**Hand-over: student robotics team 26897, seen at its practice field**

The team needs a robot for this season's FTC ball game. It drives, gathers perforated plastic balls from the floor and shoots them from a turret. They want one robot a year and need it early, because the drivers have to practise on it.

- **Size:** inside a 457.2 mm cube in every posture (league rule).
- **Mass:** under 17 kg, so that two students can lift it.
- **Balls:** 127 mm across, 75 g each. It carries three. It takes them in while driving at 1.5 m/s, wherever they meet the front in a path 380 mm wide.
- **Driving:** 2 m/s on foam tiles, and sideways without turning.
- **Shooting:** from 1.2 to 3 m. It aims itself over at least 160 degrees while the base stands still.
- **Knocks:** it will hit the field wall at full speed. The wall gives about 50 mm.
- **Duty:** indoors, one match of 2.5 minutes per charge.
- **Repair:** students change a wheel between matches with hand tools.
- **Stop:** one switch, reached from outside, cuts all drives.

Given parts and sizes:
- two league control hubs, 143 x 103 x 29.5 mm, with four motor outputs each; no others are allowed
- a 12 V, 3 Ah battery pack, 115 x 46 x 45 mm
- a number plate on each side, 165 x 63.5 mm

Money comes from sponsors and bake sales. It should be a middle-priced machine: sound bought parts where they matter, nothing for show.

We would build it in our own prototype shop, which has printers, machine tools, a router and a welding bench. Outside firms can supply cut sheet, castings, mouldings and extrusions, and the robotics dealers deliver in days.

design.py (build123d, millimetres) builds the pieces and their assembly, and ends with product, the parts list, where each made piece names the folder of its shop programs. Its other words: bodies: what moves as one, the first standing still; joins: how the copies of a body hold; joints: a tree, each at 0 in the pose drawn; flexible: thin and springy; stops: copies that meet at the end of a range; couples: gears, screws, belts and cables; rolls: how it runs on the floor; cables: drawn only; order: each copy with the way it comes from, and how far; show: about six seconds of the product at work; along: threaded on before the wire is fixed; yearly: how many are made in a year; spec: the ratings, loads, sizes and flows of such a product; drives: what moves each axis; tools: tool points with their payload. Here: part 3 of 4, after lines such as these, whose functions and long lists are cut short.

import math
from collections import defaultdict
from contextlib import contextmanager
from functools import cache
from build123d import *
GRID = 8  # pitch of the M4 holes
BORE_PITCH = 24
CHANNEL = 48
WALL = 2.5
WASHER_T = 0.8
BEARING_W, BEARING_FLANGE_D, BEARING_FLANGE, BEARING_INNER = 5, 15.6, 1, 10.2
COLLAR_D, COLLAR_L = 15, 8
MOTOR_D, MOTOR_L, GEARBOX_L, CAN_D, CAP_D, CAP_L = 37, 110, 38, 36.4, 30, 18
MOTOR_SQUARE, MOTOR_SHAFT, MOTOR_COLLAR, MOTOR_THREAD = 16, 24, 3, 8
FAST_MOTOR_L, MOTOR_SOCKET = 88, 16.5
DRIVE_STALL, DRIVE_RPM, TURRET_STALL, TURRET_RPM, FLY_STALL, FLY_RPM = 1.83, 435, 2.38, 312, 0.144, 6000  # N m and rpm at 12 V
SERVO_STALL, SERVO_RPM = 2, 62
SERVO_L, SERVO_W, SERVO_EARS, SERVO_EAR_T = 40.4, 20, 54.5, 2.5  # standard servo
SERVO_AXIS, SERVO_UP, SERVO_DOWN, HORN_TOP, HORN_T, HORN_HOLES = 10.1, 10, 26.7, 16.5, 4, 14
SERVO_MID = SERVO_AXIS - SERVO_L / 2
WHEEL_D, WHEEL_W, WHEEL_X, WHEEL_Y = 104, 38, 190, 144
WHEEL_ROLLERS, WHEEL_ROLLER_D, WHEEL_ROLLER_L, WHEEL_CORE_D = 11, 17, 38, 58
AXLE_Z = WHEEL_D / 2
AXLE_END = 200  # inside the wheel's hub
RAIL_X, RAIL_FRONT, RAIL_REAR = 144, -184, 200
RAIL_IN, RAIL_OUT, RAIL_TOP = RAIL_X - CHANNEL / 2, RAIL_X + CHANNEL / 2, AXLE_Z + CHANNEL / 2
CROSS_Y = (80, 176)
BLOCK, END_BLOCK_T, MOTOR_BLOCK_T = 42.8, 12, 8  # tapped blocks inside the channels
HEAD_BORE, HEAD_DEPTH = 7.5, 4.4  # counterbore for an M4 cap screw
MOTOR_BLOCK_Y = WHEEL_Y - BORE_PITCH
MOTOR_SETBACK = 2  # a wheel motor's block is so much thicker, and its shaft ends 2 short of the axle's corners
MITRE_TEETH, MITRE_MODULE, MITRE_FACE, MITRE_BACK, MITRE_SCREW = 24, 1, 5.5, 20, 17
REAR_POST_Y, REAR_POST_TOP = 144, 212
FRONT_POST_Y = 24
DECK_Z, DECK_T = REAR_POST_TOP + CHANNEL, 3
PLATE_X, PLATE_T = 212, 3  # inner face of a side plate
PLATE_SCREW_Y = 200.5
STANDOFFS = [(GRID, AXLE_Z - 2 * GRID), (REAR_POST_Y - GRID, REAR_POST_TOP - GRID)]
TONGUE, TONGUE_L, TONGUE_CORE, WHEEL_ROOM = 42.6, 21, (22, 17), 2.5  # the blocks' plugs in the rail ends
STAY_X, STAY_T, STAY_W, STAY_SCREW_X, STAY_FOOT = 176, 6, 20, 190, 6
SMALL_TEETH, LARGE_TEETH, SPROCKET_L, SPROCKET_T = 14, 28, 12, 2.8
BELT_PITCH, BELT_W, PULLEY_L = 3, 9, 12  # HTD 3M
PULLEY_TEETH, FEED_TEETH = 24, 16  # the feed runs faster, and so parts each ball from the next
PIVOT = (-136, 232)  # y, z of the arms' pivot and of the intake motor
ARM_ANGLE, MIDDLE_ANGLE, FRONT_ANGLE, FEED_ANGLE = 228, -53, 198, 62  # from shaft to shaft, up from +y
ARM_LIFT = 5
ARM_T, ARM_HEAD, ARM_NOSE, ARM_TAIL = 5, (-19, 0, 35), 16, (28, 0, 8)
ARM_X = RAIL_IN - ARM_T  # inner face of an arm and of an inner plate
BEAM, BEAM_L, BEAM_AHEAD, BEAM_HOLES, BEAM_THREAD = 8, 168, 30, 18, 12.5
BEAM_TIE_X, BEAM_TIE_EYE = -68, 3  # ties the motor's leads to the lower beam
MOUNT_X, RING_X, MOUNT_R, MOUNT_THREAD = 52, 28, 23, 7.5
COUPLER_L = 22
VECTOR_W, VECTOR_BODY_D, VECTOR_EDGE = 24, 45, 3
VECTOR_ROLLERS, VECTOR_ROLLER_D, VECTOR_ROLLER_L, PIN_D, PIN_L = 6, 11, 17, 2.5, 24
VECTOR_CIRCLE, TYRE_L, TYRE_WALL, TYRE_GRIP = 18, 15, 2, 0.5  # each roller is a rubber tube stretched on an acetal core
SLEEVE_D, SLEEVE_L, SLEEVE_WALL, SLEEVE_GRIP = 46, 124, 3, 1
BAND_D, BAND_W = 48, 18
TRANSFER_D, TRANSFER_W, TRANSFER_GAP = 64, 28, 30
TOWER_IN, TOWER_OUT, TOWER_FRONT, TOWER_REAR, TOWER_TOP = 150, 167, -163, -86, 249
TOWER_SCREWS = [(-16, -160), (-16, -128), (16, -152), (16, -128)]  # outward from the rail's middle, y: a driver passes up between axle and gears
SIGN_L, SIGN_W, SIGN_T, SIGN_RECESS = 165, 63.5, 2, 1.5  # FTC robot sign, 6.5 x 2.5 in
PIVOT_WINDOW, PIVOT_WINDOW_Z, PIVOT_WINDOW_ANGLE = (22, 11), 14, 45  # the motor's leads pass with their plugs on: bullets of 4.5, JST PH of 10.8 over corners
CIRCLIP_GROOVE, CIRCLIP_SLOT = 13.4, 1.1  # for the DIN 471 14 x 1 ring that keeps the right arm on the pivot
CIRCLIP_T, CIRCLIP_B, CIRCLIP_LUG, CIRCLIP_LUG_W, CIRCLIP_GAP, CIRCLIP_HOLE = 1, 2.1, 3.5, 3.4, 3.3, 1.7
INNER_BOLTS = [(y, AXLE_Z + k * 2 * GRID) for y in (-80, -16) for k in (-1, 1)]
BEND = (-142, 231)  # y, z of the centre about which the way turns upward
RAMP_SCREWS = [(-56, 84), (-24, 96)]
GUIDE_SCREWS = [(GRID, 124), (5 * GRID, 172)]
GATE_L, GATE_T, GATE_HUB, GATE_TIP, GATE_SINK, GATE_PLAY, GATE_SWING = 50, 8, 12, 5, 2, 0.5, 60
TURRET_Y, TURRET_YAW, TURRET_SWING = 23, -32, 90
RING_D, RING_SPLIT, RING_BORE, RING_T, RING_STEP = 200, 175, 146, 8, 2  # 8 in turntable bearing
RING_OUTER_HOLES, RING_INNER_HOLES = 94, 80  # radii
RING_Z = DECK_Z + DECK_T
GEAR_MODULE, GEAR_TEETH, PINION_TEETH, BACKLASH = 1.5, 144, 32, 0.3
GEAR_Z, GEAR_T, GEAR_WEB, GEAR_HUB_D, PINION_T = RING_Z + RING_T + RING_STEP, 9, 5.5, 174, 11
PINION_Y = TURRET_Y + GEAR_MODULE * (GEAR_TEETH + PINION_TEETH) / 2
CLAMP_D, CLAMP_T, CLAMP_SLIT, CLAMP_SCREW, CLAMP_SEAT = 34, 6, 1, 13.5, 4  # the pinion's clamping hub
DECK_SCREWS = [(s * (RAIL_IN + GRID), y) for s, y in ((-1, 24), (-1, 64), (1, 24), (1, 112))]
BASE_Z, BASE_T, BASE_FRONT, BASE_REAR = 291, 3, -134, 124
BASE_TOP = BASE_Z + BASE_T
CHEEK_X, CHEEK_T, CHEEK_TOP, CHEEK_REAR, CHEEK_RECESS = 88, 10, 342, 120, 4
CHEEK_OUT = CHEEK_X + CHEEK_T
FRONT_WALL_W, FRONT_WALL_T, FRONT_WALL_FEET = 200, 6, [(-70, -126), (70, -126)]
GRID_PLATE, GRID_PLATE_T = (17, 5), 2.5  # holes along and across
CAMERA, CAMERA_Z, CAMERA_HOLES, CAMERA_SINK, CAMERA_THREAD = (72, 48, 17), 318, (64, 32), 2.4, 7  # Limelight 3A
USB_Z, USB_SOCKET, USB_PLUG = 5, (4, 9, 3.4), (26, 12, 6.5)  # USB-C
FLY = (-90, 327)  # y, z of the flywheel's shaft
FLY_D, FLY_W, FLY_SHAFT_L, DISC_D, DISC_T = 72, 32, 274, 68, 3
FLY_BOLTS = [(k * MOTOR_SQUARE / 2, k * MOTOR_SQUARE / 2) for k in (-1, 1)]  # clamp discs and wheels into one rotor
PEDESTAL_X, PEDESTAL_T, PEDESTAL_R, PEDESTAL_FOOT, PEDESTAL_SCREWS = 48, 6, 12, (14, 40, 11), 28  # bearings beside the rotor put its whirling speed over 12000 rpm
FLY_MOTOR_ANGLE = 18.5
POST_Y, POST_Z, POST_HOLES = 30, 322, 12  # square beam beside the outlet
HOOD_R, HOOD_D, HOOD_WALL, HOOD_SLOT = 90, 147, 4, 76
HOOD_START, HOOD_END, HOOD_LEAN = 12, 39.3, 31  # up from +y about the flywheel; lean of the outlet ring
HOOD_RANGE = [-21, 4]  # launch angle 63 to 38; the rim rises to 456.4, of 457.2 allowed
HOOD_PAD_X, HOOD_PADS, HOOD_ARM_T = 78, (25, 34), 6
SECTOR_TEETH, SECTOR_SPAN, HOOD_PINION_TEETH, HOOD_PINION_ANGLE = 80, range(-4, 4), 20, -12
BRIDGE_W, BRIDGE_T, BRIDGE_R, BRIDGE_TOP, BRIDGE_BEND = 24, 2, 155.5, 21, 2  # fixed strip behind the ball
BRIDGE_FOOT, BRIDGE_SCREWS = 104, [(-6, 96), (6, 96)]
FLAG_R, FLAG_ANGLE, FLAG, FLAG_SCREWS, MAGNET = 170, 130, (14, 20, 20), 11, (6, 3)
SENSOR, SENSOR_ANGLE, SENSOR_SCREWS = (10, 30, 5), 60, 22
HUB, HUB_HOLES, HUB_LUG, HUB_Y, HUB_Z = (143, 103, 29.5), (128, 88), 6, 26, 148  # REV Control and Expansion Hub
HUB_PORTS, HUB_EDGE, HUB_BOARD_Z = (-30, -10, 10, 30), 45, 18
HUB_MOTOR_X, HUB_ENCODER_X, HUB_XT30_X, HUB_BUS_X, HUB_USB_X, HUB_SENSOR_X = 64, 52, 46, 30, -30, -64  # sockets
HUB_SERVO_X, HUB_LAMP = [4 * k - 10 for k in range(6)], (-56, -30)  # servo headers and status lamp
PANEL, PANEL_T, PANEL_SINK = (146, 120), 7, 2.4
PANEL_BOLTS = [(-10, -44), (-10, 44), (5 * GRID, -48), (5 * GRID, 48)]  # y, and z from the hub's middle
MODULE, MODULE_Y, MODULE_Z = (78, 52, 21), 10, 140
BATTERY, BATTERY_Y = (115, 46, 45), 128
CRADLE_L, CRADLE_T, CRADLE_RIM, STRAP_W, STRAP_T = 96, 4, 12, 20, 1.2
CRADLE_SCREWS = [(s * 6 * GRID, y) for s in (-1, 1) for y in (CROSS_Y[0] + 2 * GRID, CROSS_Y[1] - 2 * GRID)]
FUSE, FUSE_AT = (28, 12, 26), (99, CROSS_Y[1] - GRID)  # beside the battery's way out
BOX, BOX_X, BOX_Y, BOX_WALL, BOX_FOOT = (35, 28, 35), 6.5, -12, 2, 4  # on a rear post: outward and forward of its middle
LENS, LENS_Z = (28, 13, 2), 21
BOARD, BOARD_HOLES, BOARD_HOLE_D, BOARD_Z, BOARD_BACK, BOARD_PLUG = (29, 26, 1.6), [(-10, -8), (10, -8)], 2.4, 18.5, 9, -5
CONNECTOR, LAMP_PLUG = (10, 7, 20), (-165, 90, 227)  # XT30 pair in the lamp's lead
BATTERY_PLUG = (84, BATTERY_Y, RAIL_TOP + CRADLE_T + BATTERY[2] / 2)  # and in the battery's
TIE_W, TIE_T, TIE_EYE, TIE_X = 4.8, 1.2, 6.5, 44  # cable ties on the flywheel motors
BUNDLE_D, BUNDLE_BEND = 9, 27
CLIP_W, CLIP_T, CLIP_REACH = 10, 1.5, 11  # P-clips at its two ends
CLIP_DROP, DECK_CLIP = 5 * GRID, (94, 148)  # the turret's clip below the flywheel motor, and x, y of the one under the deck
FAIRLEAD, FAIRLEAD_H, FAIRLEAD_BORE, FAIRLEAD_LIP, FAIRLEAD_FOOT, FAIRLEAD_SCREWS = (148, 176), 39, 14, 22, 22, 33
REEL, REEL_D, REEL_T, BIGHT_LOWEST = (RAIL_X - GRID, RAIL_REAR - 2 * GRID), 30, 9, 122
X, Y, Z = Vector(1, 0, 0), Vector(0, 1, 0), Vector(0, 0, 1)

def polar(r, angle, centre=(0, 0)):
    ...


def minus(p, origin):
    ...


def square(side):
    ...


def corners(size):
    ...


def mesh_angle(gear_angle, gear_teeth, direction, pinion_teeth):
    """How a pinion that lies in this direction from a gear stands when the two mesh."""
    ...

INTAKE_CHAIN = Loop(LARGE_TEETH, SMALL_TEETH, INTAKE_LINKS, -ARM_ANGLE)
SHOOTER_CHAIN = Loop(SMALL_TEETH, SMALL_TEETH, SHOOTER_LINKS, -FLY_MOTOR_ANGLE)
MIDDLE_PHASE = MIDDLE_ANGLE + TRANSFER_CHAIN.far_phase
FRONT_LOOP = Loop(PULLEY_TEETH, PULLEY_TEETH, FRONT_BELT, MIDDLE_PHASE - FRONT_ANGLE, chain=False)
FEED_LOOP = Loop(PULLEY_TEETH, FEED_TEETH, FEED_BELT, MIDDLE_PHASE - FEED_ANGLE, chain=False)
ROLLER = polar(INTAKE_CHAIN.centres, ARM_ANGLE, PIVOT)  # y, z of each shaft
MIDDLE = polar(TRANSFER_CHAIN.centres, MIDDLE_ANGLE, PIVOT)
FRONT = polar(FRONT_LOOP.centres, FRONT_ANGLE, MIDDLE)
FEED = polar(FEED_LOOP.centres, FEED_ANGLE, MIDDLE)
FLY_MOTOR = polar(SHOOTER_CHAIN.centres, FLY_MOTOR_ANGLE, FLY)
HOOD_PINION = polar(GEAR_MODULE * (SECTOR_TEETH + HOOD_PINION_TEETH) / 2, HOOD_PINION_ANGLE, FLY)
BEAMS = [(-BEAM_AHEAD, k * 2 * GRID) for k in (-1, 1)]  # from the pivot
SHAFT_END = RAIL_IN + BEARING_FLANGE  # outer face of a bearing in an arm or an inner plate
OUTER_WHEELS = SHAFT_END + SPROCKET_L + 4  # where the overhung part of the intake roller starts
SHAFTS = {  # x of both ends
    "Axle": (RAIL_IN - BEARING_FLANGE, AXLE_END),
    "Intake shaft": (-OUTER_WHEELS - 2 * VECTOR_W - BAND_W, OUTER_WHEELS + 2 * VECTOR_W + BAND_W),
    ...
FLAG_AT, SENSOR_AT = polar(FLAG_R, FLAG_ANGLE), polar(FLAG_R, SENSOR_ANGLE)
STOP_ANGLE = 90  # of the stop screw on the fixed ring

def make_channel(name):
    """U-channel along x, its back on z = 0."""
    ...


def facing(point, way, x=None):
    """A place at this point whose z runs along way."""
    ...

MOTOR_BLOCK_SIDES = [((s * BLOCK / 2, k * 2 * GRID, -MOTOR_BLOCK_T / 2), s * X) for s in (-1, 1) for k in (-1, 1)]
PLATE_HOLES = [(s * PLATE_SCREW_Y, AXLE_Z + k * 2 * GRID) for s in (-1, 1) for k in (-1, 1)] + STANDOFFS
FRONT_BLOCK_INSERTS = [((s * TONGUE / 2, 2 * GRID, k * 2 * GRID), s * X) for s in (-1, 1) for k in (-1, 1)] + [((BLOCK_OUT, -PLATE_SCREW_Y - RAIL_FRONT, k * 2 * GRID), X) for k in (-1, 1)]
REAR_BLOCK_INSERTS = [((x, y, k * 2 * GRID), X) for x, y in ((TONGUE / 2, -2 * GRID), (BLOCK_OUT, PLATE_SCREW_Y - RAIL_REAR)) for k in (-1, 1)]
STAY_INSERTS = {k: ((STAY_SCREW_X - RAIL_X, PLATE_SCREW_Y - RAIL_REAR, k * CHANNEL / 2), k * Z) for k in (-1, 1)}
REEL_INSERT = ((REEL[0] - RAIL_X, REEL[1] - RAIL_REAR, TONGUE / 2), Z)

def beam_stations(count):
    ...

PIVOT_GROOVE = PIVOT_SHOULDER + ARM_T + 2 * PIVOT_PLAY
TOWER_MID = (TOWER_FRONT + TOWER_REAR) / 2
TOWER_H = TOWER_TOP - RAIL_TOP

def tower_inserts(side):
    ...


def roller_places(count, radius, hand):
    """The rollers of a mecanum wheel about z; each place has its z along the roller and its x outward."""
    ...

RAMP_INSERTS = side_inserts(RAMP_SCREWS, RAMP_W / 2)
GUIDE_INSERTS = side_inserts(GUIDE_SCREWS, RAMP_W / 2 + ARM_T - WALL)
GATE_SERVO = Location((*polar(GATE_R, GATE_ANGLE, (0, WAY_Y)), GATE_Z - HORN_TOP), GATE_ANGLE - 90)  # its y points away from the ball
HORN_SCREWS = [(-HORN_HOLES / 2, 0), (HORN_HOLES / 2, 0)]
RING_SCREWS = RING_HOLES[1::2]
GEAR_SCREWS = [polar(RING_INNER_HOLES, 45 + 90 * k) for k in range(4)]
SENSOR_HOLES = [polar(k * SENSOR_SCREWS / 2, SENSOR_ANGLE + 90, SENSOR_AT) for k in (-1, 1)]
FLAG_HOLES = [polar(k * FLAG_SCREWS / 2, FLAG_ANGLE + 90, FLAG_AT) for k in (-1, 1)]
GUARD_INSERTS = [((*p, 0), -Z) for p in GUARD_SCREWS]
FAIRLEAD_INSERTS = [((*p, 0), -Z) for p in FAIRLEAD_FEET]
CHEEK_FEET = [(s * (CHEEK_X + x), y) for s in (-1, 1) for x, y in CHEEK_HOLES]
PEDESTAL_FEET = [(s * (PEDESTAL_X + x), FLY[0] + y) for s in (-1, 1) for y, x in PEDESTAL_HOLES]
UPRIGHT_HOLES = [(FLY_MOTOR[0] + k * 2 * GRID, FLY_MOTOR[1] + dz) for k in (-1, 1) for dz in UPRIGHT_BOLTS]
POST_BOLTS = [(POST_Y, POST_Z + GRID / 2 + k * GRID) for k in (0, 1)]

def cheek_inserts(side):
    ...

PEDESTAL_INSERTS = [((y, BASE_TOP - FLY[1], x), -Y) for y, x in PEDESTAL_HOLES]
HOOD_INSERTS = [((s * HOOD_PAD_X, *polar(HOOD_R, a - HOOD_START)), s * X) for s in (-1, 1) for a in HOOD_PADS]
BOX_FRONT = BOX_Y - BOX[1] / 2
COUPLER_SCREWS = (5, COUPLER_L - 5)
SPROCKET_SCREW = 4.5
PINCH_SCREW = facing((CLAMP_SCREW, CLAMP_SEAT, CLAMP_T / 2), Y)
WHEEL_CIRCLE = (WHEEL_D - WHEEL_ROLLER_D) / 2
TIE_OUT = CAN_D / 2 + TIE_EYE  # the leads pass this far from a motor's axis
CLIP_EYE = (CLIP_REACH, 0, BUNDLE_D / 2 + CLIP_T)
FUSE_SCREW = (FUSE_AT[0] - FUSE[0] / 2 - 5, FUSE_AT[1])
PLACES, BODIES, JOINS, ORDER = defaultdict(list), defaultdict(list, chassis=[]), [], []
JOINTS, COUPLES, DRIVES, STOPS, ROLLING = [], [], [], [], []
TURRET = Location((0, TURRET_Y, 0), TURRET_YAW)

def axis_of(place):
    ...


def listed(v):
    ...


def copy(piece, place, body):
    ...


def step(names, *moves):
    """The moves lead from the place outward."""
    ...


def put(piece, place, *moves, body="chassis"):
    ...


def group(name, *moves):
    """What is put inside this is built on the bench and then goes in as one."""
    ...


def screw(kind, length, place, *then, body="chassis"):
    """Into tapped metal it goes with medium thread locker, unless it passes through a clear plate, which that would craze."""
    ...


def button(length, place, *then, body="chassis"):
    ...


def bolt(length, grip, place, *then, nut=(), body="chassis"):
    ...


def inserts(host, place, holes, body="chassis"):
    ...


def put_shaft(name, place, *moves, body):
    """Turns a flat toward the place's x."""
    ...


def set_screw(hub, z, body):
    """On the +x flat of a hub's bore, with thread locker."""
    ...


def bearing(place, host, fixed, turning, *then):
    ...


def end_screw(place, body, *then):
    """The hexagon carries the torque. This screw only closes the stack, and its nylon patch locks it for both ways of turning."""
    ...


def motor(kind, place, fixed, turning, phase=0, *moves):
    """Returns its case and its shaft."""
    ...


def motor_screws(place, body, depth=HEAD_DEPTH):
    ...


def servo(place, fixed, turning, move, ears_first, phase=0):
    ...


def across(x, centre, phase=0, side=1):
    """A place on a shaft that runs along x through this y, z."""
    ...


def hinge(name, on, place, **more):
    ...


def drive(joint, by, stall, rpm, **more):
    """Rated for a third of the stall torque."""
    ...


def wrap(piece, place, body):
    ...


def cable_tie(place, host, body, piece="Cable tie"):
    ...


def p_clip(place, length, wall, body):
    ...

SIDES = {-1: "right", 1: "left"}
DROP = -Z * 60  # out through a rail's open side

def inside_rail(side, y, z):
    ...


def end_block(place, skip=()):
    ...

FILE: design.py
def lay_frame():
    """Returns the rails."""
    rails = {}
    for side in SIDES:
        rails[side] = put("Side rail", facing((side * RAIL_X, 0, RAIL_TOP), -Z, Y), *[X * 60] * (side > 0))
        for y in CROSS_Y if side < 0 else ():
            with group(f"cross member {y}", X * 60):
                put("Cross channel", facing((0, y, RAIL_TOP), -Z, X))
                for end in SIDES:
                    end_block(facing((end * RAIL_IN, y, AXLE_Z), end * X, Y))
        for y in CROSS_Y:
            for u, v in square(4 * GRID)[::-1]:
                button(10, inside_rail(side, y + u, AXLE_Z + v), DROP)
    for side, hand in SIDES.items():
        stud = (side * RAIL_OUT, *STANDOFFS[1])
        with group(f"{hand} rear post", Z * 60):
            put("Rear post", facing((side * RAIL_X, REAR_POST_Y - CHANNEL / 2, RAIL_TOP + BORE_PITCH), Y, Z))
            end_block(facing((side * RAIL_X, REAR_POST_Y, RAIL_TOP), -Z, X))
            end_block(facing((side * RAIL_X, REAR_POST_Y, REAR_POST_TOP), Z, X), [stud])
        for k in (-1, 1):
            button(10, facing((side * (RAIL_X + k * 2 * GRID), REAR_POST_Y + k * 2 * GRID, RAIL_TOP - WALL), -Z))
        put("Front post", facing((side * RAIL_IN, FRONT_POST_Y, AXLE_Z), -side * X, Z), Z * 60)
        for u, v in square(4 * GRID)[::-1]:
            bolt(12, 2 * WALL, inside_rail(side, FRONT_POST_Y + u, AXLE_Z + v), DROP)
        put("Top rail", facing((side * RAIL_IN, FRONT_POST_Y, DECK_Z - CHANNEL / 2), side * X, Y), side * X * 60)
        for k in (4,) if side < 0 else (3, 4):
            put("Grommet", facing((side * RAIL_IN, k * BORE_PITCH, DECK_Z - CHANNEL / 2), -side * X), -side * X * 20)
        button(10, facing((side * (RAIL_IN + GRID), REAR_POST_Y - 2 * GRID, REAR_POST_TOP + WALL), Z), side * X * 30)
        for k in (-1, 1):
            bolt(12, 2 * WALL, facing((side * (RAIL_IN + WALL), FRONT_POST_Y + k * 2 * GRID, DECK_Z - CHANNEL / 2 + k * 2 * GRID), side * X))
        put("Standoff", facing((side * RAIL_OUT, *STANDOFFS[0]), side * X), side * X * 20)
        button(10, facing((side * (RAIL_OUT - WALL), *STANDOFFS[0]), -side * X), DROP)
        put("Stud", facing(Vector(stud) + side * X * 8, side * X), side * X * 20)
        put("Standoff", facing(stud, side * X), side * X * 20)
    return rails


def lay_guide():
    place = Pos(0, *BEND)
    with group("guide", Z * 200):
        inserts(put("Rear guide", place), place, GUIDE_INSERTS)
        by = servo(GATE_SERVO, "chassis", "gate", Z * 45, False)
        horn = GATE_SERVO * Pos(0, 0, HORN_TOP)
        put("Gate", horn, Z * 20, body="gate")
        for x, y in HORN_SCREWS:
            screw("Button screw M3", 10, horn * Pos(x, y, GATE_T - GATE_SINK), body="gate")
    for side in SIDES:
        for p in GUIDE_SCREWS:
            put("Pillar", across(side * (RAIL_IN - WALL), p, 0, -side), Y * (FRONT_POST_Y - p[0]), Z * 160)
            button(45, across(side * RAIL_IN, p, 0, side))
    hinge("gate", "chassis", horn, range=[0, GATE_SWING])
    drive("gate", by, SERVO_STALL, SERVO_RPM)


TRANSFERS = {  # each shaft, its axis and how it is turned
    "feed": ("Feed shaft", FEED, FEED_ANGLE + FEED_LOOP.far_phase),
    "middle transfer": ("Middle shaft", MIDDLE, MIDDLE_PHASE),
    "front transfer": ("Front shaft", FRONT, FRONT_ANGLE + FRONT_LOOP.far_phase),
}


def lay_transfer():
    """The three shafts are built up on the bench and caught between the inner plates. A ball coasts 12 mm at most from one pair of wheels to the next.
    Returns the plates and the middle shaft's sprocket."""
    on = lambda body, x, side=1: across(side * x, *TRANSFERS[body][1:], side)
    middle, collar, plates = "middle transfer", TRANSFER_GAP / 2 + TRANSFER_W, {}
    with group("transfer", Z * 240):
        for side, hand in SIDES.items():
            with group(f"{hand} inner plate", *[X * 40] * (side > 0)):
                plates[side] = put("Inner plate", across(side * (ARM_X + ARM_T / 2) - ARM_T / 2, (0, 0)))
                for body in TRANSFERS:
                    bearing(on(body, RAIL_IN, side), plates[side], "chassis", body)
            for body, (shaft, *_) in TRANSFERS.items() if side < 0 else ():
                with group(shaft.lower(), X * 40):
                    put_shaft(shaft, on(body, SHAFTS[shaft][0]), body=body)
                    put("Spacer 30", on(body, -TRANSFER_GAP / 2), X * 170, body=body)
                    for end in SIDES:
                        put("Compliant wheel 64", on(body, TRANSFER_GAP / 2, end), end * X * 140, body=body)
                        put("Collar", on(body, collar, end), end * X * 110, body=body)
                        set_screw(on(body, collar, end), COLLAR_L / 2, body)
    for side in SIDES:
        for y, z in INNER_BOLTS[::-1]:
            bolt(14, WALL + ARM_T, inside_rail(side, y, z), DROP)
    put("Spacer 12", on("feed", SHAFT_END, -1), -X * 30, body="feed")
    for lane, (body, piece, teeth, angle) in enumerate((("front transfer", "Front belt", PULLEY_TEETH, FRONT_ANGLE), ("feed", "Feed belt", FEED_TEETH, FEED_ANGLE))):
        x = SHAFT_END + lane * PULLEY_L
        with group(piece.lower(), -X * 30):  # an endless belt slides on together with its two flanged pulleys
            driver = put(f"Pulley {PULLEY_TEETH}", on(middle, x, -1), body=middle)
            driven = put(f"Pulley {teeth}", on(body, x, -1), -X * 30, body=body)
            belt = wrap(piece, across(-x - PULLEY_L / 2, MIDDLE, angle), "chassis")
        COUPLES.append({"follows": body, "drive": middle, "between": [driven, driver], "belt": belt})
    put("Spacer 12", on(middle, SHAFT_END), X * 30, body=middle)
    sprocket = put("Sprocket 14", on(middle, SHAFT_END + SPROCKET_L), X * 30, body=middle)
    set_screw(on(middle, SHAFT_END + SPROCKET_L), SPROCKET_SCREW, middle)
    for body, (shaft, *_) in TRANSFERS.items():
        for side, x in zip(SIDES, SHAFTS[shaft]):
            end_screw(on(body, abs(x), side), body)
        hinge(body, "chassis", on(body, 0))
    return plates, sprocket


def vector_wheel(place, side):
    number = len(PLACES["Vector roller"]) // VECTOR_ROLLERS + 1
    with group(f"vectoring wheel {number}", side * X * 220):
        body = put(f"Vector body {SIDES[side]}", place, body="intake")
        for k, seat in enumerate(roller_places(VECTOR_ROLLERS, VECTOR_CIRCLE, side)):
            seat, roller = place * seat, f"vector roller {number}.{k + 1}"
            with group(roller, Plane(seat).x_dir * 15):
                core = put("Vector roller", seat * Pos(0, 0, -VECTOR_ROLLER_L / 2), body=roller)
                JOINS.append([put("Roller tyre", seat * Pos(0, 0, -TYRE_L / 2), axis_of(seat) * 20, body=roller), core, "press"])
            JOINS.append([put("Roller pin", seat * Pos(0, 0, -PIN_L / 2), axis_of(seat) * 35, body="intake"), body, "press"])
            hinge(roller, "intake", seat)


def lay_intake(plates, middle_sprocket):
    phase = ARM_ANGLE + INTAKE_CHAIN.far_phase
    roll = lambda x, side=1: across(side * x, ROLLER, phase, side)
    pivot = lambda x, side=1: across(side * x, PIVOT, 0, side)
    face, arm, arms = MOUNT_X - MOTOR_BLOCK_T / 2, "intake arm", {}
    with group("intake", Vector(0, -0.7, 0.7) * 120):
        with group("motor carrier"):
            put("Intake motor mount", pivot(face + MOTOR_BLOCK_T), body=arm)
            by = motor("Drive motor", pivot(face) * Rot(0, 0, 180), arm, "jackshaft", 180, -X * 30)
            motor_screws(pivot(face + MOTOR_BLOCK_T), arm)
            put("Intake motor ring", pivot(RING_X + MOTOR_BLOCK_T / 2), -X * 110, body=arm)
            for y, z in BEAMS:
                put("Intake beam", facing((0, PIVOT[0] + y, PIVOT[1] + z), -Y, X), -Y * 30, body=arm)
                for x in (RING_X, MOUNT_X):
                    button(14, facing((x, PIVOT[0] + y - BEAM / 2, PIVOT[1] + z), -Y), body=arm)
            coupler = pivot(SHAFTS["Jackshaft"][0] - 0.5 - COUPLER_L / 2)
            put("Coupler", coupler, X * 30, body="jackshaft")
            set_screw(coupler, COUPLER_SCREWS[0], "jackshaft")
        with group("roller", -Y * 60):
            put_shaft("Intake shaft", roll(SHAFTS["Intake shaft"][0]), body="intake")
            with group("sleeve", X * 280):
                core = put("Sleeve core", roll(-SLEEVE_L / 2), body="intake")
                JOINS.append([put("Sleeve", roll(-SLEEVE_L / 2), X * 130, body="intake"), core, "press"])
            for side in SIDES:
                for k in (0.5, 1.5):
                    vector_wheel(roll(SLEEVE_L / 2 + k * VECTOR_W, side), side)
                put("Spacer 6", roll(SLEEVE_L / 2 + 2 * VECTOR_W, side), side * X * 110, body="intake")
        for side, hand in SIDES.items():
            with group(f"{hand} arm", side * X * 110):
                arms[side] = put("Intake arm", across(side * (ARM_X + ARM_T / 2) - ARM_T / 2, PIVOT), body=arm)
                bearing(roll(RAIL_IN, side), arms[side], arm, "intake")
                if side > 0:
                    bearing(pivot(RAIL_IN), arms[side], arm, "jackshaft")
            for y, z in BEAMS:
                centre = (PIVOT[0] + y, PIVOT[1] + z)
                put("Beam spacer", across(side * BEAM_L / 2, centre, 0, side), -Y * 30, body=arm)
                button(45, across(side * RAIL_IN, centre, 0, side), body=arm)
            small = put("Sprocket 14" if side > 0 else "Spacer 12", roll(SHAFT_END, side), side * X * 100, body="intake")
            if side > 0:
                set_screw(roll(SHAFT_END), SPROCKET_SCREW, "intake")
            put("Spacer 4", roll(SHAFT_END + SPROCKET_L, side), side * X * 100, body="intake")
            vector_wheel(roll(OUTER_WHEELS + VECTOR_W / 2, side), side)
            put("Compliant wheel 48", roll(OUTER_WHEELS + VECTOR_W, side), side * X * 60, body="intake")
            vector_wheel(roll(OUTER_WHEELS + 1.5 * VECTOR_W + BAND_W, side), side)
            end_screw(roll(SHAFTS["Intake shaft"][1], side), "intake")
        put_shaft("Jackshaft", pivot(SHAFTS["Jackshaft"][0]), X * 60, body="jackshaft")
        set_screw(coupler, COUPLER_SCREWS[1], "jackshaft")
        tops = []
        for k, piece in enumerate(("Sprocket 28", "Sprocket 14")):
            tops.append(put(piece, pivot(SHAFT_END + k * SPROCKET_L), X * 40, body="jackshaft"))
            set_screw(pivot(SHAFT_END + k * SPROCKET_L), SPROCKET_SCREW, "jackshaft")
        put("Spacer 4", pivot(SHAFT_END + 2 * SPROCKET_L), X * 20, body="jackshaft")
    for side, hand in SIDES.items():
        place = Pos(side * RAIL_X, PIVOT[0], RAIL_TOP)
        with group(f"{hand} tower", side * X * 60):
            tower = put(f"Tower {hand}", place)
            inserts(tower, place, tower_inserts(side))
            if side > 0:
                bearing(pivot(TOWER_IN) * Rot(180, 0, 0), tower, "chassis", "jackshaft")
            else:
                pin = put("Pivot", across(-TOWER_IN, PIVOT, PIVOT_WINDOW_ANGLE), X * 20)
                JOINS.append([pin, tower, "press"])
        if side > 0:
            end_screw(pivot(SHAFTS["Jackshaft"][1]), "jackshaft")
        else:
            JOINS.append([put("Circlip", across(PIVOT_GROOVE + CIRCLIP_SLOT - CIRCLIP_T - TOWER_IN, PIVOT, 180), X * 10), pin, "snap"])
        for x, y in TOWER_SCREWS:
            button(8, facing((side * (RAIL_X + x), y, RAIL_TOP - WALL), -Z), DROP)
        JOINS.append([put("Number plate", facing((side * (TOWER_OUT - SIGN_RECESS), TOWER_MID, RAIL_TOP + TOWER_H / 2), side * X, Z), side * X * 20), tower, "glue"])  # held by hook-and-loop tape
    plane = SHAFT_END + SPROCKET_L - SPROCKET_T / 2
    chains = wrap("Intake chain", across(plane, PIVOT, ARM_ANGLE), arm), wrap("Transfer chain", across(plane + SPROCKET_L, PIVOT, MIDDLE_ANGLE), "chassis")
    cable_tie(across(BEAM_TIE_X, (PIVOT[0] + BEAMS[0][0], PIVOT[1] + BEAMS[0][1]), 90), "Intake beam-1", arm, "Beam tie")
    hinge(arm, "chassis", pivot(ARM_X, -1), range=[0, ARM_LIFT], holds_by="load")  # a ball lifts it, and it falls back onto its stop
    STOPS.extend({"joint": arm, "at": angle, "between": [arms[-1], plates[-1]]} for angle in (0, ARM_LIFT))
    hinge("intake", arm, roll(0))
    hinge("jackshaft", arm, pivot(RAIL_IN))
    COUPLES.insert(0, {"follows": "middle transfer", "drive": "jackshaft", "between": [middle_sprocket, tops[1]], "belt": chains[1]})
    COUPLES.insert(0, {"follows": "jackshaft", "drive": "intake", "between": [tops[0], small], "belt": chains[0]})
    drive("intake", by, DRIVE_STALL * SMALL_TEETH / LARGE_TEETH, DRIVE_RPM * LARGE_TEETH / SMALL_TEETH)


WHEELS = {(side, end): f"{hand} {name} wheel" for side, hand in SIDES.items() for end, name in ((-1, "front"), (1, "rear"))}


def on_axle(side, end, x, way=1):
    return facing((side * x, end * WHEEL_Y, AXLE_Z), way * side * X, -Z)


def lay_drives(rails):
    for (side, end), wheel in WHEELS.items():
        rotor, apex = wheel.replace("wheel", "motor"), on_axle(side, end, RAIL_X, -1)
        bearing(on_axle(side, end, RAIL_IN, -1), rails[side], "chassis", wheel, -end * Y * 10, DROP)
        bearing(on_axle(side, end, RAIL_OUT), rails[side], "chassis", wheel)
        gear = put("Mitre gear", apex, DROP, body=wheel)
        put_shaft("Axle", on_axle(side, end, SHAFTS["Axle"][0]), side * X * 90, body=wheel)
        set_screw(apex, MITRE_SCREW, wheel)
        end_screw(on_axle(side, end, SHAFTS["Axle"][0], -1), wheel, DROP)
        block = facing((side * RAIL_X, end * (MOTOR_BLOCK_Y + MOTOR_BLOCK_T / 2), AXLE_Z), end * Y, X)
        face = facing(block.position - end * Y * (MOTOR_BLOCK_T + MOTOR_SETBACK), end * Y, -Z)  # the sockets face the rail's open side
        pinion = facing(apex.position, -end * Y, Z) * Rot(0, 0, 180 / MITRE_TEETH)
        with group(rotor, -end * Y * 5, DROP):
            put("Motor block", block)
            by = motor("Drive motor", face, "chassis", rotor, -180 / MITRE_TEETH, -end * Y * 30)
            motor_screws(block, "chassis", HEAD_DEPTH + MOTOR_SETBACK)
            COUPLES.append({"follows": rotor, "drive": wheel, "ratio": -side, "between": [put("Mitre gear", pinion, end * Y * 20, body=rotor), gear]})
            set_screw(pinion, MITRE_SCREW, rotor)
        for point, way in MOTOR_BLOCK_SIDES:
            button(8, block * facing(Vector(point) + way * (CHANNEL - BLOCK) / 2, way))
        hinge(wheel, "chassis", facing((side * WHEEL_X, end * WHEEL_Y, AXLE_Z), X))
        hinge(rotor, "chassis", face)
        drive(wheel, by, DRIVE_STALL, DRIVE_RPM)


def lay_ramp():
    place = Pos(0, *BEND)
    with group("ramp", -Z * 130):
        inserts(put("Ramp", place), place, RAMP_INSERTS)
    for side in SIDES:
        for p in RAMP_SCREWS:
            put("Pillar", across(side * ARM_X, p, 0, -side), Z * 12)
            button(45, across(side * RAIL_IN, p, 0, side))


def lay_corners():
    for side, hand in SIDES.items():
        for piece, y, way, holes in (("Front block", RAIL_FRONT, -Y, FRONT_BLOCK_INSERTS), ("Rear block", RAIL_REAR, Y, REAR_BLOCK_INSERTS + [STAY_INSERTS[side]] + [REEL_INSERT] * (side > 0))):
            place = facing((side * RAIL_X, y, AXLE_Z), side * Z, side * X)
            with group(f"{hand} {piece.lower()}", way * 40):
                inserts(put(piece, place), place, holes)
            for point, out in holes:
                if abs(point[0]) == TONGUE / 2:
                    head = place * facing(Vector(point) + out * (CHANNEL - TONGUE) / 2, out)
                    button(8, head, axis_of(head) * 4, DROP)
        put(f"Stay {hand}", Pos(side * STAY_X, *STANDOFFS[1]), side * X * 60)
        button(12, facing((side * STAY_SCREW_X, PLATE_SCREW_Y, RAIL_TOP + STAY_FOOT), Z))
    put("Reel", Pos(*REEL, RAIL_TOP), Z * 20)
    button(20, Pos(*REEL, RAIL_TOP + REEL_T))
    for (side, end), wheel in WHEELS.items():
        place, hand = on_axle(side, end, WHEEL_X), side * end
        names = [copy("Wheel core", place, wheel), copy(f"Wheel cage {SIDES[-hand]}", place, wheel)]
        for k, seat in enumerate(roller_places(WHEEL_ROLLERS, WHEEL_CIRCLE, hand)):
            roller = f"{wheel} roller {k + 1}"
            names.append(copy("Wheel roller", place * seat, roller))
            hinge(roller, wheel, place * seat)
        step(names, side * X * 50)
        end_screw(on_axle(side, end, AXLE_END), wheel)
        ROLLING.append([wheel, *names[2:]])


def hub_place(side):
    return across(side * (RAIL_IN + PANEL_T), (HUB_Y, HUB_Z), 0, side)

def lay_electrics():
    for side, hand in SIDES.items():
        panel = hub_place(side) * Pos(0, 0, -PANEL_T)
        put("Hub panel", panel, side * X * 60)
        for y, z in PANEL_BOLTS:
            grip = PANEL_T - PANEL_SINK + (ARM_T if y < 0 else WALL)
            bolt(16 if y < 0 else 14, grip, panel * Pos(y - HUB_Y, z, PANEL_T - PANEL_SINK))
        hub = "Control hub" if side < 0 else "Expansion hub"
        case = copy(f"{hub} case", hub_place(side), "chassis")
        step([case, copy(f"{hub} board", hub_place(side), "chassis")], side * X * 60)
        for x, y in corners(HUB_HOLES):
            screw("Tapping screw 2.9", 13, hub_place(side) * Pos(x, y, HUB_LUG), side * X * 30)
        post = Pos(side * RAIL_X, REAR_POST_Y, REAR_POST_TOP)
        with group(f"{hand} post box", Z * 60):
            box = put("Switch box" if side > 0 else "Lamp box", post)
            if side > 0:
                JOINS.append([put("Main switch", post * Pos(BOX_X, BOX_Y + 2, BOX[2]), Z * 25), box, "snap"])
            else:
                JOINS.append([put("Lens", post * facing((-BOX_X, BOX_FRONT + LENS[2], LENS_Z), -Y, X), -Y * 10), box, "glue"])
                board = post * facing((-BOX_X, BOX_FRONT + BOARD_BACK + BOARD[2], BOARD_Z), -Y, X)
                put("Lamp board", board, Y * 45)
                for x, y in BOARD_HOLES:
                    screw("Tapping screw 2.2", 6.5, board * facing((x, y, 0), -Z), Y * 30)
        for k in (-1, 1):
            button(12, post * Pos(k * 2 * GRID, 2 * GRID, BOX_FOOT))
        if side < 0:
            JOINS.append([put("Servo module", facing((-RAIL_IN - PANEL_T - HUB[2], MODULE_Y, MODULE_Z), -X, -Y), -X * 60), case, "glue"])  # held by hook-and-loop tape
    put("Battery cradle", Pos(0, BATTERY_Y, RAIL_TOP), Y * 130)
    for x, y in CRADLE_SCREWS:
        bolt(12, CRADLE_T + WALL, Pos(x, y, RAIL_TOP + CRADLE_T), Z * CRADLE_RIM, Y * 130)
    battery = put("Battery", Pos(0, BATTERY_Y, RAIL_TOP + CRADLE_T), Z * (CRADLE_RIM + 2), Y * 110)
    JOINS.append([wrap("Battery strap", Pos(0, BATTERY_Y, RAIL_TOP), "chassis"), battery, "tie"])
    put("Connector", facing(BATTERY_PLUG, X, Y), Z * 10, Y * 100)
    put("Fuse holder", Pos(*FUSE_AT, RAIL_TOP), Z * 5, Y * 60)
    bolt(12, 3 + WALL, Pos(*FUSE_SCREW, RAIL_TOP + 3), Y * 60)
    put("Connector", facing(LAMP_PLUG, Y, X), -X * 60)


def lay_turret():
    axis, phase = Pos(0, TURRET_Y, 0), mesh_angle(TURRET_YAW, GEAR_TEETH, 90, PINION_TEETH)
    face = Pos(0, PINION_Y, DECK_Z)
    with group("deck", Z * 130):
        put("Deck", axis * Pos(0, 0, DECK_Z))
        step([copy("Turntable outer ring", axis * Pos(0, 0, RING_Z), "chassis"), copy("Turntable inner ring", TURRET * Pos(0, 0, RING_Z), "turret")], Z * 20)
        for x, y in RING_SCREWS:
            button(10, axis * facing((x, y, DECK_Z), -Z))
        screw("Cap screw M4", 6, axis * Pos(*polar(RING_OUTER_HOLES, STOP_ANGLE), RING_Z + RING_T))
        by = motor("Turret motor", face * Rot(0, 0, 180), "chassis", "turret motor", phase - 180, -Z * 30)
        for x, y in square(MOTOR_SQUARE):
            button(10, face * Pos(x, y, DECK_T))
        put("Home switch", axis * Location((*SENSOR_AT, RING_Z), SENSOR_ANGLE), Z * 20)
        for x, y in SENSOR_HOLES:
            screw("Button screw M3", 8, axis * Pos(x, y, RING_Z + SENSOR[2]))
        gear = put("Turret gear", TURRET * Pos(0, 0, GEAR_Z), Z * 30, body="turret")
        hub = Location((0, PINION_Y, GEAR_Z - CLAMP_T), phase)
        put("Spacer 4", face * Pos(0, 0, MOTOR_COLLAR), Z * 30, body="turret motor")
        JOINS.append([put("Clamping hub", hub, Z * 30, body="turret motor"), by[1], "clamp"])
        screw("Button screw M3", 10, hub * PINCH_SCREW, body="turret motor")
        pinion = put("Turret pinion", hub * Pos(0, 0, CLAMP_T), Z * 30, body="turret motor")
        for x, y in square(MOTOR_SQUARE):
            button(12, hub * Pos(x, y, CLAMP_T + PINION_T - HEAD_DEPTH), body="turret motor")
        for piece, centre, holes in (("Pinion guard", (0, PINION_Y), GUARD_INSERTS), ("Fairlead", FAIRLEAD, FAIRLEAD_INSERTS)):
            place = Pos(*centre, RING_Z)
            with group(piece.lower(), Z * 30):
                inserts(put(piece, place), place, holes)
            for hole in holes:
                button(10, place * facing(*hole) * Pos(0, 0, DECK_T))
        p_clip(facing((DECK_CLIP[0] - CLIP_REACH, DECK_CLIP[1], DECK_Z), -Z, X), 12, DECK_T, "chassis")
    for x, y in DECK_SCREWS:
        bolt(12, DECK_T + WALL, facing((x, y, RING_Z), Z, X))
    hinge("turret", "chassis", axis * Pos(0, 0, GEAR_Z), range=[-TURRET_SWING - TURRET_YAW, TURRET_SWING - TURRET_YAW])
    hinge("turret motor", "chassis", face)
    COUPLES.append({"follows": "turret motor", "drive": "turret", "ratio": -GEAR_TEETH / PINION_TEETH, "between": [pinion, gear]})
    drive("turret", by, TURRET_STALL * GEAR_TEETH / PINION_TEETH, TURRET_RPM * PINION_TEETH / GEAR_TEETH)


TURRET_CLIP = facing((CHEEK_OUT - CHEEK_RECESS + GRID, FLY_MOTOR[0] + CHANNEL / 2, FLY_MOTOR[1] - CLIP_DROP), Y, X)


def lay_shooter():
    """It is built on the bench from the flywheel's shaft outward, so that each part slides onto the last; the base comes on from below."""
    t, rotor_phase, arm_out = "turret", FLY_MOTOR_ANGLE + SHOOTER_CHAIN.far_phase, HOOD_PAD_X + HOOD_ARM_T
    u, v = Plane(TURRET).x_dir, Plane(TURRET).y_dir
    on = lambda x, centre, phase=0, side=1: TURRET * across(side * x, centre, phase, side)
    phase = mesh_angle(0, SECTOR_TEETH, HOOD_PINION_ANGLE, HOOD_PINION_TEETH)
    horn = on(-arm_out, HOOD_PINION, phase)
    with group("shooter", Z * 60):
        put_shaft("Flywheel shaft", on(SHAFTS["Flywheel shaft"][0], FLY), body="flywheel")
        for side in SIDES:
            put("Flywheel", on(min(side, 0) * FLY_W, FLY), side * u * 140, body="flywheel")
            put("Inertia disc", on(side * (FLY_W + DISC_T / 2) - DISC_T / 2, FLY), side * u * 110, body="flywheel")
        for x, y in FLY_BOLTS:
            seat = on(FLY_W + DISC_T, FLY) * Pos(x, y, 0)
            screw("Cap screw M4", 80, seat, body="flywheel")
            put("Lock nut", seat * Pos(0, 0, -2 * (FLY_W + DISC_T)) * Rot(180, 0, 0), -u * 14, body="flywheel")
        for side, hand in SIDES.items():
            put("Spacer 12", on(FLY_W + DISC_T, FLY, 0, side), side * u * 110, body="flywheel")
            place = on(PEDESTAL_X, FLY, 90 - 90 * side, side)
            with group(f"{hand} pedestal", side * u * 100):
                pedestal = put("Pedestal", place, body=t)
                inserts(pedestal, place, PEDESTAL_INSERTS, t)
                bearing(on(PEDESTAL_X, FLY, 0, side) * Rot(180, 0, 0), pedestal, t, "flywheel")
        place = TURRET * Pos(0, *FLY) * Rot(HOOD_START, 0, 0)
        for side, hand in SIDES.items():
            with group(f"{hand} hood arm", side * u * 70):
                arm = put("Hood sector" if side < 0 else "Hood arm", on(side * (HOOD_PAD_X + HOOD_ARM_T / 2) - HOOD_ARM_T / 2, FLY), body="hood")
                bearing(on(arm_out, FLY, 0, side), arm, "hood", "flywheel")
            if side < 0:
                with group("hood", v * 100):
                    inserts(put("Hood", place, body="hood"), place, HOOD_INSERTS, "hood")
            for angle in HOOD_PADS:
                button(12, on(arm_out, polar(HOOD_R, angle, FLY), 0, side), body="hood")
            put("Spacer 9", on(arm_out + BEARING_FLANGE, FLY, 0, side), side * u * 60, body="flywheel")
        for side, hand in SIDES.items():
            place, face = on(side * CHEEK_X, FLY), on(CHEEK_OUT - CHEEK_RECESS, FLY_MOTOR, 0, side)
            with group(f"{hand} cheek", side * u * 100):
                cheek = put(f"Cheek {hand}", place, body=t)
                inserts(cheek, place, cheek_inserts(side), t)
                bearing(on(CHEEK_OUT, FLY, 0, side), cheek, t, "flywheel")
                with group(f"{hand} upright", side * u * 120):
                    put("Upright", on(CHEEK_OUT - CHEEK_RECESS, FLY_MOTOR, 90, side), body=t)
                    fly_motor = motor("Flywheel motor", face, t, f"{hand} flywheel motor", side * rotor_phase, -side * u * 30)
                    for x, y in square(MOTOR_SQUARE):
                        button(10, face * Pos(x, y, WALL), body=t)
                    cable_tie(on(side * TIE_X, FLY_MOTOR), fly_motor[0], t)
                    if side > 0:
                        p_clip(TURRET * TURRET_CLIP, 12, WALL, t)
                for p in UPRIGHT_HOLES:
                    bolt(14, WALL + CHEEK_T - CHEEK_RECESS, on(CHEEK_OUT - CHEEK_RECESS + WALL, p, 0, side), nut=[-side * u * 30], body=t)
                put("Outlet post", TURRET * facing((side * (CHEEK_OUT + BEAM / 2), POST_Y, POST_Z + POST_HOLES * GRID / 2), Y, Z), side * u * 30, body=t)
                for p in POST_BOLTS:
                    bolt(25, BEAM + CHEEK_T, on(CHEEK_OUT + BEAM, p, 0, side), body=t)
                if side < 0:
                    by = servo(on(-CHEEK_OUT - SERVO_EAR_T, HOOD_PINION, 180), t, "hood servo", -u * 30, True, phase - 180)
                    pinion = put("Hood pinion", horn, u * 20, body="hood servo")
                    for x, y in HORN_SCREWS:
                        screw("Button screw M3", 10, horn * Pos(x, y, HOOD_ARM_T), body="hood servo")
        with group("shooter base", -Z * 100):
            put("Shooter base", TURRET * Pos(0, 0, BASE_Z), body=t)
            put("Ball bridge", TURRET * Pos(0, *FLY), Z * 80, body=t)
            for x, y in BRIDGE_SCREWS:
                bolt(12, BRIDGE_T + BASE_T, TURRET * Pos(x, y, BASE_TOP + BRIDGE_T), body=t)
            flag = TURRET * Location((*FLAG_AT, BASE_Z - FLAG[2]), FLAG_ANGLE)
            with group("flag", -Z * 20):
                holder = put("Home flag", flag, body=t)
                JOINS.append([put("Magnet", flag, -Z * 10, body=t), holder, "glue"])
            for x, y in FLAG_HOLES:
                screw("Tapping screw 2.9", 9.5, TURRET * Pos(x, y, BASE_TOP), body=t)
        for x, y in CHEEK_FEET + PEDESTAL_FEET:
            button(10, TURRET * facing((x, y, BASE_Z), -Z), body=t)
        place = TURRET * Pos(0, BASE_FRONT, BASE_TOP)
        with group("camera", -v * 40):
            inserts(put("Camera wall", place, body=t), place, [((x, y - BASE_FRONT, 0), -Z) for x, y in FRONT_WALL_FEET], t)
            plate = TURRET * facing((0, BASE_FRONT, CAMERA_Z), -Y, X)
            put("Grid plate", plate, -v * 20, body=t)
            camera = put("Camera", plate * Pos(0, 0, GRID_PLATE_T), -v * 20, body=t)
            for x, y in corners(CAMERA_HOLES):
                button(12, plate * facing((x, y, CAMERA_SINK - FRONT_WALL_T), -Z), body=t)
            JOINS.append([put("USB plug", plate * Pos(CAMERA[0] / 2, USB_Z, GRID_PLATE_T + CAMERA[2] / 2), u * 20, body=t), camera, "press"])
        for x, y in FRONT_WALL_FEET:
            button(10, TURRET * facing((x, y, BASE_Z), -Z), body=t)
    for x, y in GEAR_SCREWS:
        put("Washer", TURRET * Pos(x, y, BASE_TOP), Z * 12, body=t)
        screw("Cap screw M4", 30, TURRET * Pos(x, y, BASE_TOP + WASHER_T), body=t)
    hinge("hood", t, on(0, FLY), range=HOOD_RANGE)
    hinge("hood servo", t, horn)
    COUPLES.append({"follows": "hood servo", "drive": "hood", "ratio": -SECTOR_TEETH / HOOD_PINION_TEETH, "between": [pinion, "Hood sector-1"]})
    drive("hood", by, SERVO_STALL * SECTOR_TEETH / HOOD_PINION_TEETH, SERVO_RPM * HOOD_PINION_TEETH / SECTOR_TEETH)

    hinge("flywheel", t, on(0, FLY))
    hub = CHEEK_OUT + BEARING_FLANGE + 6
    for side, hand in SIDES.items():
        rotor = f"{hand} flywheel motor"
        put("Spacer 6", on(hub - 6, FLY, 0, side), side * u * 50, body="flywheel")
        sprockets = []
        for place, body in ((on(hub, FLY_MOTOR, rotor_phase, side), rotor), (on(hub, FLY, 0, side), "flywheel")):
            sprockets.append(put("Sprocket 14", place, side * u * 50, body=body))
            set_screw(place, SPROCKET_SCREW, body)
        chain = wrap("Shooter chain", on(side * (hub + SPROCKET_L - SPROCKET_T / 2), FLY, FLY_MOTOR_ANGLE), t)
        hinge(rotor, t, on(side * hub, FLY_MOTOR))
        COUPLES.append({"follows": rotor, "drive": "flywheel", "between": sprockets, "belt": chain})
    drive("flywheel", fly_motor, 2 * FLY_STALL, FLY_RPM)


def lay_side_plates():
    for side in SIDES:
        put("Side plate", across(side * (PLATE_X + PLATE_T / 2) - PLATE_T / 2, (0, 0)), side * X * 30)
        for p in PLATE_HOLES:
            button(10, across(side * (PLATE_X + PLATE_T), p, 0, side))


RAILS = lay_frame()
TRANSFER = lay_transfer()
lay_guide()
lay_intake(*TRANSFER)
lay_drives(RAILS)
lay_ramp()
lay_corners()
lay_electrics()
lay_turret()
lay_shooter()
lay_side_plates()

# ======================================================================== wiring
# 12 V rail: NiMH pack, 3 Ah -> XT30 plug -> 15 A blade fuse -> main switch (the stop: it cuts all drives) -> Expansion Hub -> Control Hub -> servo module; 14 AWG, XT30.
# Control Hub (right), four bridges of 10 A (20 A peak): right front and rear wheel, turret and intake motor (9.2 A at stall; 18 AWG, JST VH at the hub and 3.5 mm bullets at the motor; encoders 3.3 V, JST PH).
#   5 V 1.5 A: the camera, by USB. RS485 leads to the Expansion Hub. Servo ports 0 and 1: one PWM lead each to the servo module, for gate and hood.
# Expansion Hub (left), four bridges: left front and rear wheel and both flywheel motors, with their encoders. 3.3 V: the turret's home switch, on a digital input.
# 6 V 15 A rail: the servo module feeds the gate and hood servos (2.5 A at stall), and its 12 V through terminals feed the lamp (20 mA). The motors brake through their bridges.
CABLES = []
RED, DARK, GREY = "#b3201c rubber", "black rubber", "#8e9094 rubber"
MAINS, PAIR, SERVO_LEAD = [(3.2, RED), (3.2, DARK)], [(2.3, RED), (2.3, DARK)], [(1.3, DARK), (1.3, RED), (1.3, GREY)]
SIGNAL, USB = [(2.2, DARK)], [(4, GREY)]
GAP_Y = (HUB_Y + PANEL[0] / 2 + REAR_POST_Y - CHANNEL / 2) / 2  # the leads pass between a hub and the rear post


def wires(strands, start, *route, beside=0):
    """start and the last of route are sockets: (body, point, the way out). Between them lie points of the chassis, or (body, point), or (body, point, heading)."""
    stops = [start, *[p if isinstance(p[0], str) else ("chassis", p) for p in route]]
    points = [Vector(stop[1]) for stop in stops]
    runs = [(b - a).normalized() for a, b in zip(points, points[1:])]
    ways = [start[2], *[stop[2] if stop[2:] else (a + b).normalized() for stop, a, b in zip(stops[1:], runs, runs[1:])], -route[-1][2]]
    frames = [Plane(points[0], z_dir=ways[0])]
    for point, way in zip(points[1:], ways[1:]):
        frames.append(Plane(point, frames[-1].x_dir - way * frames[-1].x_dir.dot(way), way))
    for k, (d, finish) in enumerate(strands):
        offset = ((k - (len(strands) - 1) / 2) * d, beside)
        CABLES.append({"d": d, "finish": finish, "through": [[body, listed(frame.from_local_coords(offset)), listed(frame.z_dir)] for (body, *_), frame in zip(stops, frames)]})


def socket(side, along, up):
    return "chassis", (side * (RAIL_IN + PANEL_T + HUB[2]), HUB_Y + along, HUB_Z + up), side * X


def on_turret(x, y, z, *way):
    return "turret", (TURRET * Pos(x, y, z)).position, *[axis_of(TURRET * facing((0, 0, 0), w)) for w in way]


def motor_leads(side, port, start, *route):
    wires(PAIR, start, *route, socket(side, HUB_MOTOR_X, HUB_PORTS[port]), beside=-1)
    wires(SIGNAL, start, *route, socket(side, HUB_ENCODER_X, HUB_PORTS[port]), beside=1)


def lay_power():
    pack = lambda x, way: ("chassis", (x, *BATTERY_PLUG[1:]), way * X)
    pole = lambda k: ("chassis", Vector(BATTERY_PLUG) + (CONNECTOR[2] / 2, k * 2.5, 0), X)
    fuse = lambda k: ("chassis", (FUSE_AT[0] + k * 8, FUSE_AT[1], RAIL_TOP + FUSE[2]), Z)
    tab = lambda k: ("chassis", (RAIL_X + BOX_X + k * 3.5, REAR_POST_Y + BOX_Y + 4.4, REAR_POST_TOP + BOX[2] - 14), Y)
    wires(MAINS, pack(BATTERY[0] / 2, 1), pack(BATTERY_PLUG[0] - CONNECTOR[2] / 2, -1))
    wires(MAINS[:1], pole(1), (109, 136, 109), (113, 148, 123), (109, 162, 120), fuse(1))
    wires(MAINS[:1], fuse(-1), (95, 162, 130), (110, 152, 185), (117, 156, 220), (133, 161, 232), (145, 153, 233), tab(-1))
    wires(MAINS[:1], tab(1), (158, 156, 233), (178, 160, 232), (190, 140, 229), (188, 100, 214), (178, 80, 197), socket(1, HUB_XT30_X + 2, HUB_EDGE))
    wires(MAINS[1:], pole(-1), (109, 122, 112), (112, 114, 150), (126, GAP_Y, 172), (162, GAP_Y - 2, 188), (178, 86, 192), socket(1, HUB_XT30_X - 2, HUB_EDGE))
    for strands, along, z in ((MAINS, HUB_XT30_X, 133), (SIGNAL, HUB_BUS_X, 140)):  # from hub to hub, ahead of the battery
        half = [(176, 82, z - 22), (166, GAP_Y - 3, z - 9), (130, GAP_Y, z - 3), (100, GAP_Y - 5, z), (60, 94, z)]
        wires(strands, socket(1, along, -HUB_EDGE), *half, *[(-x, y, z) for x, y, z in half[::-1]], socket(-1, along, -HUB_EDGE))
    module_x = -RAIL_IN - PANEL_T - HUB[2] - MODULE[2] / 2
    wires(MAINS, socket(-1, HUB_XT30_X, HUB_EDGE), (-180, 74, 184), (-190, 76, 156), (-180, 72, 132), ("chassis", (module_x, MODULE_Y + MODULE[0] / 2, MODULE_Z - 12), Y))
    for k, x in enumerate(HUB_SERVO_X[:2]):
        wires(SERVO_LEAD, socket(-1, x, -HUB_EDGE), (-181 - 4 * k, 4, 102), (-180 - 4 * k, -36, 106), (-172, -44 - 3 * k, 118 + 5 * k), ("chassis", (module_x, MODULE_Y - MODULE[0] / 2, MODULE_Z + beam_stations(6)[k]), -Y))
    lamp = ("chassis", (-RAIL_X - BOX_X, REAR_POST_Y + BOX_FRONT + BOARD_BACK + BOARD[2] + 11, REAR_POST_TOP + BOARD_Z + BOARD_PLUG), Y)
    plug = lambda k: ("chassis", Vector(LAMP_PLUG) + k * CONNECTOR[2] / 2 * Y, k * Y)
    wires(PAIR, lamp, (-154, 158, 230), (-170, 164, 238), (-181, 144, 241), (-172, 120, 231), plug(1))
    wires(PAIR, plug(-1), (-173, 30, 222), (-176, 4, 208), (-170, 14, 185), ("chassis", (module_x, MODULE_Y + 8, MODULE_Z + MODULE[1] / 2), Z))
    servo_port = lambda k: ("chassis", (module_x, MODULE_Y - beam_stations(6)[k], MODULE_Z - MODULE[1] / 2), -Z)
    return servo_port(0), servo_port(1)


def lay_leads(gate_port, hood_port):
    cap = MOTOR_BLOCK_Y - MOTOR_BLOCK_T / 2 - MOTOR_SETBACK - MOTOR_L + CAP_L - 5  # y of a drive motor's socket
    for s in SIDES:  # plugged in from below, they pass under the rail's outer side
        start = lambda end: (("chassis", (s * RAIL_X, end * cap, AXLE_Z - MOTOR_SOCKET), -Z), (s * 149, end * 20, 22), (s * 170, end * 26, 18), (s * 186, end * 30, 34))
        motor_leads(s, 0, *start(-1), (s * 190, -16, 62), (s * 190, 20, 74), (s * 190, 60, 86), (s * 182, 84, 112))
        motor_leads(s, 1, *start(1), (s * 196, 50, 70), (s * 195, 80, 116), (s * 178, 86, 137))
    motor_leads(-1, 2, ("chassis", (-MOTOR_SOCKET, PINION_Y, DECK_Z - MOTOR_L + 13), -X), (-55, 147, 161), (-96, GAP_Y + 8, 158), (-125, GAP_Y, 158), (-170, GAP_Y + 3, 158), (-184, 107, 158), (-185, 95, 158), (-173, 88, 158))
    arm = lambda x, ahead, up=0: ("intake arm", (x, PIVOT[0] - ahead, PIVOT[1] + up))
    tied = lambda x: arm(x, BEAM_AHEAD, BEAMS[0][1] + BEAM / 2 + BEAM_TIE_EYE)
    window = lambda x, r: (x, *polar(r, PIVOT_WINDOW_ANGLE, PIVOT))
    motor_leads(-1, 3, (*arm(MOUNT_X - MOTOR_BLOCK_T / 2 - MOTOR_L + 13, MOTOR_SOCKET), -Y), arm(-53, 27, -4), tied(BEAM_TIE_X + 4), tied(BEAM_TIE_X - 4), arm(-88, 16, -4), arm(-100, 2), window(-111, 0), window(-127, 0),
                window(-137, 6), window(-141, 18), (-142, -100, 252), (-152, -52, 247), (-174, 0, 230), (-184, 55, 212), (-194, 92, 194), (-182, 94, 179))
    gate = ("chassis", (GATE_SERVO * Pos(SERVO_MID - SERVO_L / 2, 0, -20)).position, -Plane(GATE_SERVO).x_dir)
    wires(SERVO_LEAD, gate, (-12, 116, 204), (-60, 100, 160), (-122, GAP_Y + 4, 118), (-158, GAP_Y - 3, 100), (-165, 70, 94), (-167, 38, 99), gate_port)
    home = ("chassis", (*polar(SENSOR[1] / 2, SENSOR_ANGLE - 90, minus(SENSOR_AT, (0, -TURRET_Y))), RING_Z + SENSOR[2] / 2), Vector(polar(1, SENSOR_ANGLE - 90)))
    wires(SIGNAL, home, (108, 150, 266), (102, 126, 266), (97, 110, 260), (101, 99, 243), (122, 96, 239), (142, 92, 238), (176, 50, 216), (176, -24, 192), socket(1, HUB_SENSOR_X, HUB_PORTS[3]))

    # The reel keeps it taut and draws the rest down into a bight, which rises and falls behind the left rear post
    clip = (TURRET_CLIP * Pos(*CLIP_EYE)).position
    span = lambda turret: Vector((turret * Pos(clip)).position.X - FAIRLEAD[0], (turret * Pos(clip)).position.Y - FAIRLEAD[1])
    bight = Vector((FAIRLEAD[0] + DECK_CLIP[0]) / 2, FAIRLEAD[1] + 3, BIGHT_LOWEST + (span(TURRET).length - span(Pos(0, TURRET_Y)).length) / 2)
    fixed = Vector(*DECK_CLIP, DECK_Z - CLIP_EYE[2])
    bundle = [*[on_turret(*(clip + Z * k * 7), -Z) for k in (1, -1)], *[("chassis", (*FAIRLEAD, z), -Z) for z in (RING_Z + FAIRLEAD_H - FAIRLEAD_LIP + 5, DECK_Z - 10)],
              *[("chassis", bight + X * c - Z * s, (-X * s - Z * c).normalized()) for c, s in (polar(BUNDLE_BEND, 45 * n) for n in range(5))],
              *[("chassis", fixed + Y * (5 + c) + Z * (s - BUNDLE_BEND), (Z * c - Y * s).normalized()) for c, s in (polar(BUNDLE_BEND, 45 * n) for n in range(3))], ("chassis", fixed - Y * 7, -Y)]
    wires([(BUNDLE_D, "black fabric")], *bundle[:-1], (*bundle[-1][:2], Y))
    wires([(1, GREY)], ("chassis", (REEL[0] - REEL_D / 2, REEL[1], RAIL_TOP + REEL_T), Z), ("chassis", bight - Z * (BUNDLE_BEND + BUNDLE_D / 2), -Z))

    def eye(side, k):
        """Outward through the tie on this side, as lead k of three."""
        y, z = polar(3, 120 * k, (FLY_MOTOR[0] + TIE_OUT, FLY_MOTOR[1]))
        return [(side * (TIE_X + x), y, z) for x in (-8, 8)]

    def loop(*before):
        return *[on_turret(*p) for p in (*before, (106, 134, 373))], *bundle

    for s in SIDES:
        x, y, z = s * (CHEEK_OUT - CHEEK_RECESS - FAST_MOTOR_L + 13), FLY_MOTOR[0] + MOTOR_SOCKET, FLY_MOTOR[1]
        bore = 4 * BORE_PITCH if s < 0 else 3 * BORE_PITCH  # of the top rail
        route = loop((x + 5, y + 8, z), *eye(1, 0 if s > 0 else 1), (82, 132, z - 4))
        motor_leads(1, 2 if s < 0 else 3, on_turret(x, y, z, Y), *route, (92, bore + 28, 244), (102, bore + 4, 236), (122, bore, 235), (142, bore, 232), (178, bore + 6, 205), (178, 86, 172 + 10 * s))
    camera = on_turret(CAMERA[0] / 2 + USB_PLUG[0], BASE_FRONT - GRID_PLATE_T - CAMERA[2] / 2, CAMERA_Z + USB_Z, X)
    route = loop((76, -146, 323), (98, -143, 332), (104, -124, 350), (96, -88, 356), (91, -20, 352), (90, 50, 350), (84, 100, 354), (80, 124, 364), (88, 138, 380))
    across_rear = (84, 128, 248), (62, 132, 242), (40, 164, 236), (14, 181, 234)  # behind the turret's motor
    wires(USB, camera, *route, *across_rear, (-16, 182, 233), (-50, 170, 236), (-82, 126, 236), (-102, 99, 236), (-122, 96, 236), (-146, 88, 234), (-170, 45, 220), (-178, 6, 200), socket(-1, HUB_USB_X, HUB_EDGE))
    servo_end = on_turret(-CHEEK_OUT - SERVO_EAR_T - 20, HOOD_PINION[0] - SERVO_MID + SERVO_L / 2, HOOD_PINION[1], Y)
    route = loop((-119, 55, 313), (-114, 118, 326), (-90, 132, 356), (-72, 126, 382), *eye(-1, 2)[::-1], (0, 132, 384), *eye(1, 2), (82, 130, 382))
    wires(SERVO_LEAD, servo_end, *route, *[(x, y, z - 5) for x, y, z in across_rear], (-16, 180, 226), (-56, 168, 214), (-96, GAP_Y + 14, 150), (-124, GAP_Y + 5, 110), (-156, GAP_Y - 3, 94), (-164, 66, 88), (-167, 30, 97), hood_port)


lay_leads(*lay_power())

if __name__ == "__main__":
    assembly = Compound(children=[
        *[place * make_channel("Side rail") for place in PLACES["Side rail"]],  # Side rail
